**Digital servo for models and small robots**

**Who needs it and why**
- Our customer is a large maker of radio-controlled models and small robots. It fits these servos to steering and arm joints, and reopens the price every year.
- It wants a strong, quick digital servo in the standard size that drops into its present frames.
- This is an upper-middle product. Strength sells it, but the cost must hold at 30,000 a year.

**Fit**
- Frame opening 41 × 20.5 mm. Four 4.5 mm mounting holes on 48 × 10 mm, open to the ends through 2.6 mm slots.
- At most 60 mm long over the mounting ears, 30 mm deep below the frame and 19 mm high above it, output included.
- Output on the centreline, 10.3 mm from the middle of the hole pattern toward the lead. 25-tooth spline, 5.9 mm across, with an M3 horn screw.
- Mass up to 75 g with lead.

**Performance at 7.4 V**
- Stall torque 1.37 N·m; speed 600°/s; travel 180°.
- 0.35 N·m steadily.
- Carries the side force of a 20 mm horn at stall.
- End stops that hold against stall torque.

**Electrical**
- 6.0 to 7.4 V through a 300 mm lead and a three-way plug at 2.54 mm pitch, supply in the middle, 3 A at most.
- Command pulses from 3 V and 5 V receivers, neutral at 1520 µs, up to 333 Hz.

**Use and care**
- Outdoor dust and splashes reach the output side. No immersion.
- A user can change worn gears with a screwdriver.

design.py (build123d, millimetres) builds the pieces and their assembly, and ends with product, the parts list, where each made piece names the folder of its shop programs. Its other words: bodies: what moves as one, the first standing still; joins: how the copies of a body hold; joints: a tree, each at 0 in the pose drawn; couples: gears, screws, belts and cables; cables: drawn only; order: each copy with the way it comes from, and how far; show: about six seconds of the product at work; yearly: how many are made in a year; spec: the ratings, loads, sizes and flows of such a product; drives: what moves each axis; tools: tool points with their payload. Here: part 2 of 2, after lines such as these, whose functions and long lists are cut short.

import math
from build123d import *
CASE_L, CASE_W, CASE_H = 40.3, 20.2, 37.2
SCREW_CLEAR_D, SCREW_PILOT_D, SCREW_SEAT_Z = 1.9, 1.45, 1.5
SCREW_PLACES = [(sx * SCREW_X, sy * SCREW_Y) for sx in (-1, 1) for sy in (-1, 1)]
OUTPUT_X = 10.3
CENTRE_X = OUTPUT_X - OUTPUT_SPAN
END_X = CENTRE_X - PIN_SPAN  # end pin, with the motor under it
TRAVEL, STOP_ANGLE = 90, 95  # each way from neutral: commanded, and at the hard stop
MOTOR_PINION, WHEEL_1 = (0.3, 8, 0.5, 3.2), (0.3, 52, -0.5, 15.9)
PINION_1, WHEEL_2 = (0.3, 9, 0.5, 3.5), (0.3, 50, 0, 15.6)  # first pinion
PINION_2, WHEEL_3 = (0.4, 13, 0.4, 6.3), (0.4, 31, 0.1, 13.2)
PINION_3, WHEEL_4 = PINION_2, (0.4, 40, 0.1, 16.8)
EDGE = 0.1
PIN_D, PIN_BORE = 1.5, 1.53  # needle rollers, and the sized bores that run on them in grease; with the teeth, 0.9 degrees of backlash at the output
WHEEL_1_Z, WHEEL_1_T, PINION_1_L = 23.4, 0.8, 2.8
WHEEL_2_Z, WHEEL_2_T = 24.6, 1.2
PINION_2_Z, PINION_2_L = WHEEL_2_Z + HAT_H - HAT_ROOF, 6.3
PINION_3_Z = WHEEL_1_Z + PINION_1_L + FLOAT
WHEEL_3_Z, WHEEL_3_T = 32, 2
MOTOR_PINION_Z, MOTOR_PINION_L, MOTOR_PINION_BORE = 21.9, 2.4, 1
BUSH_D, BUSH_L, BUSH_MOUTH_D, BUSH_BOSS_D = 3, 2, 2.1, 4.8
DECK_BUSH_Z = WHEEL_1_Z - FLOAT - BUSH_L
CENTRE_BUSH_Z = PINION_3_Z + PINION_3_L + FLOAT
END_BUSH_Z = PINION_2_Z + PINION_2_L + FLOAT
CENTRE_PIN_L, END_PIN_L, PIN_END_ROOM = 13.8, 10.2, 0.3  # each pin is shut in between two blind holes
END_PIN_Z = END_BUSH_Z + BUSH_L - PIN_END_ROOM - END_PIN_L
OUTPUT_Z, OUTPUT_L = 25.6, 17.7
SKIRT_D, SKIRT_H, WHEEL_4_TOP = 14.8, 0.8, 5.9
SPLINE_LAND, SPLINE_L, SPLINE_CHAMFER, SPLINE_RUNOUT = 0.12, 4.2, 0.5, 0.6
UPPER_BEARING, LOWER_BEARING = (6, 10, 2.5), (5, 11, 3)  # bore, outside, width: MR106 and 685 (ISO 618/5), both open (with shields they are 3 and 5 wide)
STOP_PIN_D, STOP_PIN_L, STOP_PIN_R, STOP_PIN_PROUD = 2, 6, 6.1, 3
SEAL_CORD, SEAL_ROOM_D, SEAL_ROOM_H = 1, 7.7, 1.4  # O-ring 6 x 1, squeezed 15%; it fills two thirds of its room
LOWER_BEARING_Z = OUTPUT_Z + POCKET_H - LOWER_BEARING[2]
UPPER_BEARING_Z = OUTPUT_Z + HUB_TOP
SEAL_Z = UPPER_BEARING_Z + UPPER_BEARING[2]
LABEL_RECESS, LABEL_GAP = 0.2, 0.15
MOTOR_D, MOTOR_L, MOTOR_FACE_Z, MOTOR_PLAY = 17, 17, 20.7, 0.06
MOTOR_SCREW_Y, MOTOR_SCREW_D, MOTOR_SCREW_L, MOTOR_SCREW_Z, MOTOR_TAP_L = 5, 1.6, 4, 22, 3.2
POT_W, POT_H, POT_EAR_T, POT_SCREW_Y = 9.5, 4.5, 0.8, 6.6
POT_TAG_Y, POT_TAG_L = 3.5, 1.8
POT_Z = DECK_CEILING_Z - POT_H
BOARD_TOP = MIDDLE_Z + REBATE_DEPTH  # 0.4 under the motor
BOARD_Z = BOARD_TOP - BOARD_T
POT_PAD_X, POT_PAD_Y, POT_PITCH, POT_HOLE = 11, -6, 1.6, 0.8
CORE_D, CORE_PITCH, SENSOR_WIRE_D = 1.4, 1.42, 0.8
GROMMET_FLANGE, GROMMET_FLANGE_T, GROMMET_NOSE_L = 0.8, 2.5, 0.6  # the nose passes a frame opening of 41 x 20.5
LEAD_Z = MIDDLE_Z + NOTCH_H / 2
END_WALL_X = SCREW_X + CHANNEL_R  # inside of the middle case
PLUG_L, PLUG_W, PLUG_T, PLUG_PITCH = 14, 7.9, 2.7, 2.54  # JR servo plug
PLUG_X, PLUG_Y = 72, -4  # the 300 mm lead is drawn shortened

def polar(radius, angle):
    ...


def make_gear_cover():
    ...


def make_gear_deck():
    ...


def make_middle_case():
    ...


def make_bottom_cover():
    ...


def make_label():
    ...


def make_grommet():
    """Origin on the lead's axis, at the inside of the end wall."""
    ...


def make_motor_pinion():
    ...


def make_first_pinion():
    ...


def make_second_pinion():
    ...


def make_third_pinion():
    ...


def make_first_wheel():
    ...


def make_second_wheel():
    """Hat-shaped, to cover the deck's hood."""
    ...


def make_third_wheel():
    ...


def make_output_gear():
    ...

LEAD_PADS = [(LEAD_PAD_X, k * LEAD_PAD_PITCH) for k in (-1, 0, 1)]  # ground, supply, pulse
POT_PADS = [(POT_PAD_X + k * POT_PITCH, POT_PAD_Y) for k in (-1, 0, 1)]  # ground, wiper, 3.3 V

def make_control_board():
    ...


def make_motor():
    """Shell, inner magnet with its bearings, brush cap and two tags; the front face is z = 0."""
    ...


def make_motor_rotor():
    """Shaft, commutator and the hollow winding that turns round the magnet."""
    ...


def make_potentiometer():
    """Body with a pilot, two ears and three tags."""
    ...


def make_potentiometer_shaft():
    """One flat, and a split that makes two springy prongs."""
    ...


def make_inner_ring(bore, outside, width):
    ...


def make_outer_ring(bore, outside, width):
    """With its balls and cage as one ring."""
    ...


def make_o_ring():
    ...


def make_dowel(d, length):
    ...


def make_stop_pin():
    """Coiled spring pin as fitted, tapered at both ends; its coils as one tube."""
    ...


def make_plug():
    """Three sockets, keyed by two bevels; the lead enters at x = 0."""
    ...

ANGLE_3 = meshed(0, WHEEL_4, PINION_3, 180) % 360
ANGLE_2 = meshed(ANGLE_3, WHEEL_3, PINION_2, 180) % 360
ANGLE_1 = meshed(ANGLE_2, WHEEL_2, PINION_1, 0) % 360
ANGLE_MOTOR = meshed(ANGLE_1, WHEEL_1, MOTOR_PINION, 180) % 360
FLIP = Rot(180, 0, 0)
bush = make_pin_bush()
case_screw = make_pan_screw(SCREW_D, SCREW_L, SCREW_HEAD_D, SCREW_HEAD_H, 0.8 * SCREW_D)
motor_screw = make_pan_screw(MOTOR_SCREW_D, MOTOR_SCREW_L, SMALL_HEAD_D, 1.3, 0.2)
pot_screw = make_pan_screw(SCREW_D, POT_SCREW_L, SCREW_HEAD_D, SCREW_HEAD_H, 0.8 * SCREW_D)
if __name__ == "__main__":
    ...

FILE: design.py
    assembly = Compound(children=[
        Location() * make_bottom_cover(),  # Bottom cover-1
        Location() * make_middle_case(),  # Middle case-1
        Location() * make_gear_deck(),  # Gear deck-1
        Location() * make_gear_cover(),  # Gear cover-1
        Pos(0, 0, CASE_H - LABEL_RECESS) * make_label(),  # Label-1
        *[Pos(x, y, SCREW_SEAT_Z) * FLIP * case_screw for x, y in SCREW_PLACES],  # Case screw
        Pos(END_X, 0, MOTOR_FACE_Z) * make_motor(),  # Motor-1
        Pos(END_X, 0, MOTOR_FACE_Z) * make_motor_rotor(),  # Motor rotor-1
        *[Pos(END_X, side * MOTOR_SCREW_Y, MOTOR_SCREW_Z) * motor_screw for side in (-1, 1)],  # Motor screw
        Pos(END_X, 0, MOTOR_PINION_Z) * Rot(0, 0, ANGLE_MOTOR) * make_motor_pinion(),  # Motor pinion-1
        Pos(CENTRE_X, 0, DECK_BUSH_Z) * bush,  # Pin bush-1
        Pos(CENTRE_X, 0, CENTRE_BUSH_Z + BUSH_L) * FLIP * bush,  # Pin bush-2
        Pos(END_X, 0, END_BUSH_Z + BUSH_L) * FLIP * bush,  # Pin bush-3
        Pos(CENTRE_X, 0, DECK_BUSH_Z) * make_dowel(PIN_D, CENTRE_PIN_L),  # Centre pin-1
        Pos(END_X, 0, END_PIN_Z) * make_dowel(PIN_D, END_PIN_L),  # End pin-1
        Pos(CENTRE_X, 0, WHEEL_1_Z) * Rot(0, 0, ANGLE_1) * make_first_wheel(),  # First wheel-1
        Pos(CENTRE_X, 0, WHEEL_1_Z + PINION_1_L) * Rot(0, 0, ANGLE_1) * FLIP * make_first_pinion(),  # First pinion-1
        Pos(END_X, 0, WHEEL_2_Z) * Rot(0, 0, ANGLE_2) * make_second_wheel(),  # Second wheel-1
        Pos(END_X, 0, PINION_2_Z + PINION_2_L) * Rot(0, 0, ANGLE_2) * FLIP * make_second_pinion(),  # Second pinion-1
        Pos(CENTRE_X, 0, WHEEL_3_Z) * Rot(0, 0, ANGLE_3) * make_third_wheel(),  # Third wheel-1
        Pos(CENTRE_X, 0, PINION_3_Z) * Rot(0, 0, ANGLE_3) * make_third_pinion(),  # Third pinion-1
        Pos(OUTPUT_X, 0, OUTPUT_Z) * make_output_gear(),  # Output gear-1
        Pos(OUTPUT_X + STOP_PIN_R, 0, OUTPUT_Z + WHEEL_4_TOP + STOP_PIN_PROUD - STOP_PIN_L) * make_stop_pin(),  # Stop pin-1
        Pos(OUTPUT_X, 0, LOWER_BEARING_Z) * make_inner_ring(*LOWER_BEARING),  # Lower bearing inner ring-1
        Pos(OUTPUT_X, 0, LOWER_BEARING_Z) * make_outer_ring(*LOWER_BEARING),  # Lower bearing outer ring-1
        Pos(OUTPUT_X, 0, UPPER_BEARING_Z) * make_inner_ring(*UPPER_BEARING),  # Upper bearing inner ring-1
        Pos(OUTPUT_X, 0, UPPER_BEARING_Z) * make_outer_ring(*UPPER_BEARING),  # Upper bearing outer ring-1
        Pos(OUTPUT_X, 0, SEAL_Z + SEAL_ROOM_H / 2) * make_o_ring(),  # Shaft seal-1
        Pos(OUTPUT_X, 0, POT_Z) * make_potentiometer(),  # Potentiometer-1
        Pos(OUTPUT_X, 0, POT_Z) * make_potentiometer_shaft(),  # Potentiometer shaft-1
        *[Pos(OUTPUT_X, side * POT_SCREW_Y, POT_Z) * FLIP * pot_screw for side in (-1, 1)],  # Potentiometer screw
        Pos(0, 0, BOARD_Z) * make_control_board(),  # Control board-1
        Pos(END_WALL_X, 0, LEAD_Z) * make_grommet(),  # Grommet-1
        Pos(PLUG_X, PLUG_Y, 0) * make_plug(),  # Plug-1
    ])


def lead_core(k, colour):
    """One of the lead's three cores, from its pad in a slack bow to the grommet, and on to the plug; the flat lead rolls a little on its way."""
    x, y = LEAD_PADS[k + 1]
    along = [1, 0, 0]

    def rolled(x, y, z, roll):
        across, up = polar(k * CORE_PITCH, math.radians(roll))
        return [x, y + across, z + up]

    return {"d": CORE_D, "finish": colour + " plastic", "through": [
        ["case", [x, y, BOARD_TOP + CORE_D / 2], [1, 0, 0.5]],
        ["case", rolled(END_WALL_X - GROMMET_FLANGE_T, 0, LEAD_Z, 0), along],
        ["case", rolled(CASE_L / 2 + GROMMET_NOSE_L, 0, LEAD_Z, 0), along],
        ["case", rolled(35, -1, 3.4, 35), [1, -0.1, 0]],
        ["case", rolled(55, -3, 3, 35), [1, -0.08, -0.05]],
        ["case", rolled(PLUG_X - 12, PLUG_Y, PLUG_T / 2, 0), along],
        ["case", [PLUG_X + PLUG_L / 4, PLUG_Y + k * PLUG_PITCH, PLUG_T / 2], along]]}


def sensor_wire(k, colour):
    """38 long, so that it is soldered while the board lies beside the case; it then folds into the bay in two loops."""
    x, y = POT_PADS[k + 1]
    between = (POT_TAG_Y + y) / 2
    loops = [((3.5, POT_TAG_Y, 12.2), [-1, 0, -0.1]), ((3.5, between, 11), [1, 0, -0.15]), ((15.2, between, 9.4), [1, 0, -0.2]), ((15.2, y, 7.3), [-1, 0, -0.2])]
    return {"d": SENSOR_WIRE_D, "finish": colour + " plastic", "through": [
        ["case", [OUTPUT_X + k * POT_PITCH, POT_TAG_Y, POT_Z - POT_TAG_L], [0, 0, -1]],
        *[["case", [px, py, pz - k * (SENSOR_WIRE_D + EDGE)], way] for (px, py, pz), way in loops],
        ["case", [x, y, BOARD_TOP], [0, 0, -1]]]}


def shaft_joint(name, moves, x, z):
    return {"name": name, "type": "hinge", "on": "case", "moves": moves, "at": [x, 0, z], "axis": [0, 0, 1]}


def made(folder, material, finish, **more):
    return {"folder": folder, "material": material, "finish": finish, **more}


def put(*copies, way=1, travel=20):
    return {"put": list(copies), "from": [0, 0, way], "travel": travel}


NYLON, GEAR_STEEL = "PA6-GF30", "case-hardening steel 16MnCr5"
MOTOR = "coreless DC motor 17 x 17, 7.4 V, 28200 rpm, 2.3 ohm, 2.4 mN m/A, knurled shaft end, locating hole"
POTENTIOMETER = "servo potentiometer 5k linear, 220 deg, split D shaft 3"
UPPER, LOWER = "ball bearing MR106 6 x 10 x 2.5, open", "ball bearing 685 5 x 11 x 3, open"
STALL_TORQUE = 1.37  # N m at 7.4 V

product = {
    "name": "Digital RC servo, standard size, coreless motor, metal gears",
    "yearly": 30000,
    "pieces": {
        "Bottom cover": made("bottom_cover", NYLON, "#1c1c1e plastic"),
        "Middle case": made("middle_case", "aluminium 6063-T6", "#8e1418 anodised aluminium"),
        "Gear deck": made("gear_deck", NYLON, "#1c1c1e plastic"),
        "Gear cover": made("gear_cover", NYLON, "#1c1c1e plastic"),
        "Label": made("label", "PET", "#d01828 plastic"),
        "Grommet": made("grommet", "rubber NBR", "black rubber"),
        "Motor pinion": made("motor_pinion", "brass C360", "brass"),
        "Pin bush": made("pin_bush", "brass C360", "brass"),
        "First wheel": made("first_wheel", "aluminium 7075-T6", "aluminium"),
        "First pinion": made("first_pinion", GEAR_STEEL, "steel"),
        "Second wheel": made("second_wheel", GEAR_STEEL, "nickel"),
        "Second pinion": made("second_pinion", GEAR_STEEL, "steel"),
        "Third wheel": made("third_wheel", GEAR_STEEL, "nickel"),
        "Third pinion": made("third_pinion", GEAR_STEEL, "steel"),
        "Output gear": made("output_gear", GEAR_STEEL, "nickel"),
        "Control board": made("control_board", "FR4", "red"),
        "Motor": {"bought": MOTOR, "material": "steel", "finish": "nickel", "grams": 15.5, "threads": [
            {"male": False, "d": MOTOR_SCREW_D, "pitch": 0.35, "from": [0, side * MOTOR_SCREW_Y, 0], "to": [0, side * MOTOR_SCREW_Y, -MOTOR_TAP_L]} for side in (-1, 1)]},
        "Motor rotor": {"bought": MOTOR, "material": "steel", "finish": "copper", "grams": 2.5},
        "Potentiometer": {"bought": POTENTIOMETER, "material": "PBT-GF30", "finish": "black plastic", "grams": 0.9},
        "Potentiometer shaft": {"bought": POTENTIOMETER, "material": "acetal (POM)", "finish": "dark grey plastic", "grams": 0.15},
        "Upper bearing inner ring": {"bought": UPPER, "material": "bearing steel 100Cr6", "finish": "steel", "grams": 0.2},
        "Upper bearing outer ring": {"bought": UPPER, "material": "bearing steel 100Cr6", "finish": "steel", "grams": 0.4},
        "Lower bearing inner ring": {"bought": LOWER, "material": "bearing steel 100Cr6", "finish": "steel", "grams": 0.25},
        "Lower bearing outer ring": {"bought": LOWER, "material": "bearing steel 100Cr6", "finish": "steel", "grams": 0.9},
        "Centre pin": {"bought": "needle roller 1.5 x 13.8, hardened steel", "material": "hardened steel, 60 HRC", "finish": "ground steel", "grams": 0.19},
        "End pin": {"bought": "needle roller 1.5 x 10.2, hardened steel", "material": "hardened steel, 60 HRC", "finish": "ground steel", "grams": 0.14},
        "Stop pin": {"bought": "coiled spring pin ISO 8748 2 x 6, heavy duty, 3.5 kN", "material": "spring steel", "finish": "steel", "grams": 0.11},
        "Shaft seal": {"bought": "ORING 6x1", "material": "rubber NBR", "finish": "black rubber"},
        "Case screw": {"bought": "TAPPING 1.7x28", "finish": "blackened steel"},
        "Motor screw": {"bought": "ISO7045 M1.6x4"},
        "Potentiometer screw": {"bought": "TAPPING 1.7x5"},
        "Plug": {"bought": "servo power and signal connector, JR type, 3 sockets at 2.54 mm, 7.4 V 3 A", "material": "PA6", "finish": "black plastic", "grams": 0.6},
    },
    "bodies": {
        "case": ["Middle case-1"],
        "output shaft": ["Output gear-1", "Stop pin-1", "Upper bearing inner ring-1", "Lower bearing outer ring-1", "Potentiometer shaft-1"],
        "third gear": ["Third wheel-1", "Third pinion-1"],
        "second gear": ["Second wheel-1", "Second pinion-1"],
        "first gear": ["First wheel-1", "First pinion-1"],
        "rotor": ["Motor rotor-1", "Motor pinion-1"],
    },
    "joins": [
        ["Pin bush-1", "Gear deck-1", "press"], ["Pin bush-2", "Gear cover-1", "press"], ["Pin bush-3", "Gear cover-1", "press"],
        ["Stop pin-1", "Output gear-1", "press"], ["Motor pinion-1", "Motor rotor-1", "press"],
        ["First pinion-1", "First wheel-1", "press"], ["Second pinion-1", "Second wheel-1", "press"], ["Third pinion-1", "Third wheel-1", "press"],
        ["Lower bearing outer ring-1", "Output gear-1", "press"], ["Label-1", "Gear cover-1", "glue"], ["Control board-1", "Motor-1", "solder"],
    ],
    "joints": [
        {**shaft_joint("output", "output shaft", OUTPUT_X, UPPER_BEARING_Z), "range": [-TRAVEL, TRAVEL]},
        shaft_joint("gear 3", "third gear", CENTRE_X, WHEEL_3_Z),
        shaft_joint("gear 2", "second gear", END_X, PINION_2_Z),
        shaft_joint("gear 1", "first gear", CENTRE_X, WHEEL_1_Z),
        shaft_joint("motor", "rotor", END_X, MOTOR_FACE_Z),
    ],
    "couples": [
        {"follows": "gear 3", "drive": "output", "ratio": -WHEEL_4[1] / PINION_3[1], "between": ["Third pinion-1", "Output gear-1"]},
        {"follows": "gear 2", "drive": "gear 3", "ratio": -WHEEL_3[1] / PINION_2[1], "between": ["Second pinion-1", "Third wheel-1"]},
        {"follows": "gear 1", "drive": "gear 2", "ratio": -WHEEL_2[1] / PINION_1[1], "between": ["First pinion-1", "Second wheel-1"]},
        {"follows": "motor", "drive": "gear 1", "ratio": -WHEEL_1[1] / MOTOR_PINION[1], "between": ["Motor pinion-1", "First wheel-1"]},
    ],
    # Teeth and bores run in 0.1 ml of MoS2 lithium grease, NLGI 2 (friction 0.08), so the train's efficiency is 0.8.
    # Stalled, the motor is held to 2.8 A and gives 6.7 mN m at 7.4 V; x 265 x 0.8 = 1.42 N m (1.25 at 6.0 V). A quarter of stall may last.
    # 28200 rpm / 265 = 638 deg/s free; 600 is left with 0.17 A of gear drag.
    "drives": [{"joint": "output", "by": ["Motor-1", "Motor rotor-1"], "rated": 0.35, "peak": STALL_TORQUE, "speed": 600, "brake": False}],
    "tools": [{"on": "Output gear-1", "at": [OUTPUT_X, 0, OUTPUT_Z + OUTPUT_L], "payload_kg": 1.75}],  # what the rated torque lifts on a 20 mm horn; the horn is the user's, so the point is the spline's end
    # Rails: VBAT, 6.0 to 7.4 V and 2.8 A at stall, from the receiver by plug and lead (red; brown returns it; 22 AWG, 3 A);
    #        +3V3, 5 mA, from the board's regulator U2, for the controller U1 and the potentiometer.
    # Motor: H-bridge Q1 to Q4 on VBAT, with gate drivers U3 and U4 (brake state, interlock, dead time); its two tags are soldered straight into the board.
    #        U1 reads the shunt R4, chops stalls and reversals at 2.8 A and cuts a lasting stall back.
    # Potentiometer: three wires (red 3.3 V, white wiper, black ground) to U1's analogue input.
    # Command: orange core, pulses of 2.7 to 5 V, 1520 us at neutral, up to 333 Hz, to U1. There is no holding brake or stop button: the host cuts VBAT.
    # The cores' bare ends go down through their pads and are soldered; they are drawn ending over them
    "cables": [lead_core(-1, "#7a4a3a"), lead_core(0, "#e8402e"), lead_core(1, "#f09030"),
               sensor_wire(-1, "black"), sensor_wire(0, "white"), sensor_wire(1, "red")],
    "order": [
        put("Middle case-1"),
        {"group": "deck", "steps": [
            put("Gear deck-1"), put("Pin bush-1"),
            put("Potentiometer-1", "Potentiometer shaft-1", way=-1), put("Potentiometer screw-1", "Potentiometer screw-2", way=-1),
            {"group": "motor", "steps": [put("Motor-1", "Motor rotor-1"), put("Motor pinion-1")]},
            put("@motor", way=-1), put("Motor screw-1", "Motor screw-2")]},
        put("@deck", travel=30),
        put("Grommet-1", way=-1), put("Control board-1", way=-1),
        {"group": "first gear", "steps": [put("First wheel-1"), put("First pinion-1")]},
        {"put": ["@first gear"], "path": [[0, 0, 0.95], [0, -16, 0], [0, 0, 15]]},  # slid in under the hood
        put("Centre pin-1", "End pin-1"),
        {"group": "second gear", "steps": [put("Second wheel-1"), put("Second pinion-1")]},
        put("@second gear"),
        {"group": "output gear", "steps": [put("Output gear-1"), put("Stop pin-1"), put("Lower bearing inner ring-1", "Lower bearing outer ring-1", way=-1)]},
        put("@output gear"),
        {"group": "third gear", "steps": [put("Third pinion-1"), put("Third wheel-1")]},
        put("@third gear"),
        put("Upper bearing inner ring-1", "Upper bearing outer ring-1"), put("Shaft seal-1"),
        {"group": "cover", "steps": [put("Gear cover-1"), put("Pin bush-2", "Pin bush-3", way=-1)]},
        put("@cover", travel=25),
        put("Bottom cover-1", way=-1),
        put(*[f"Case screw-{k + 1}" for k in range(len(SCREW_PLACES))], way=-1, travel=35),
        put("Label-1"), put("Plug-1"),  # the plug comes crimped to the lead, which is soldered in with the board
    ],
    "show": [{"move": {"output": TRAVEL}, "seconds": 1.2}, {"move": {"output": -TRAVEL}, "seconds": 2},
             {"move": {"output": 45}, "seconds": 1.2}, {"move": {"output": -45}, "seconds": 0.8}, {"move": {"output": 0}, "seconds": 0.8}],
    "spec": {"grams": 64, "volts": 7.4, "watts": 21, "loads": [
        {"joint": "output", "newton_metres": STALL_TORQUE},
        {"on": "Output gear-1", "newtons": 69, "way": [0, 1, 0], "at": [OUTPUT_X, 0, OUTPUT_Z + OUTPUT_L - SPLINE_L / 2]}]},  # the stall force of a 20 mm horn
}
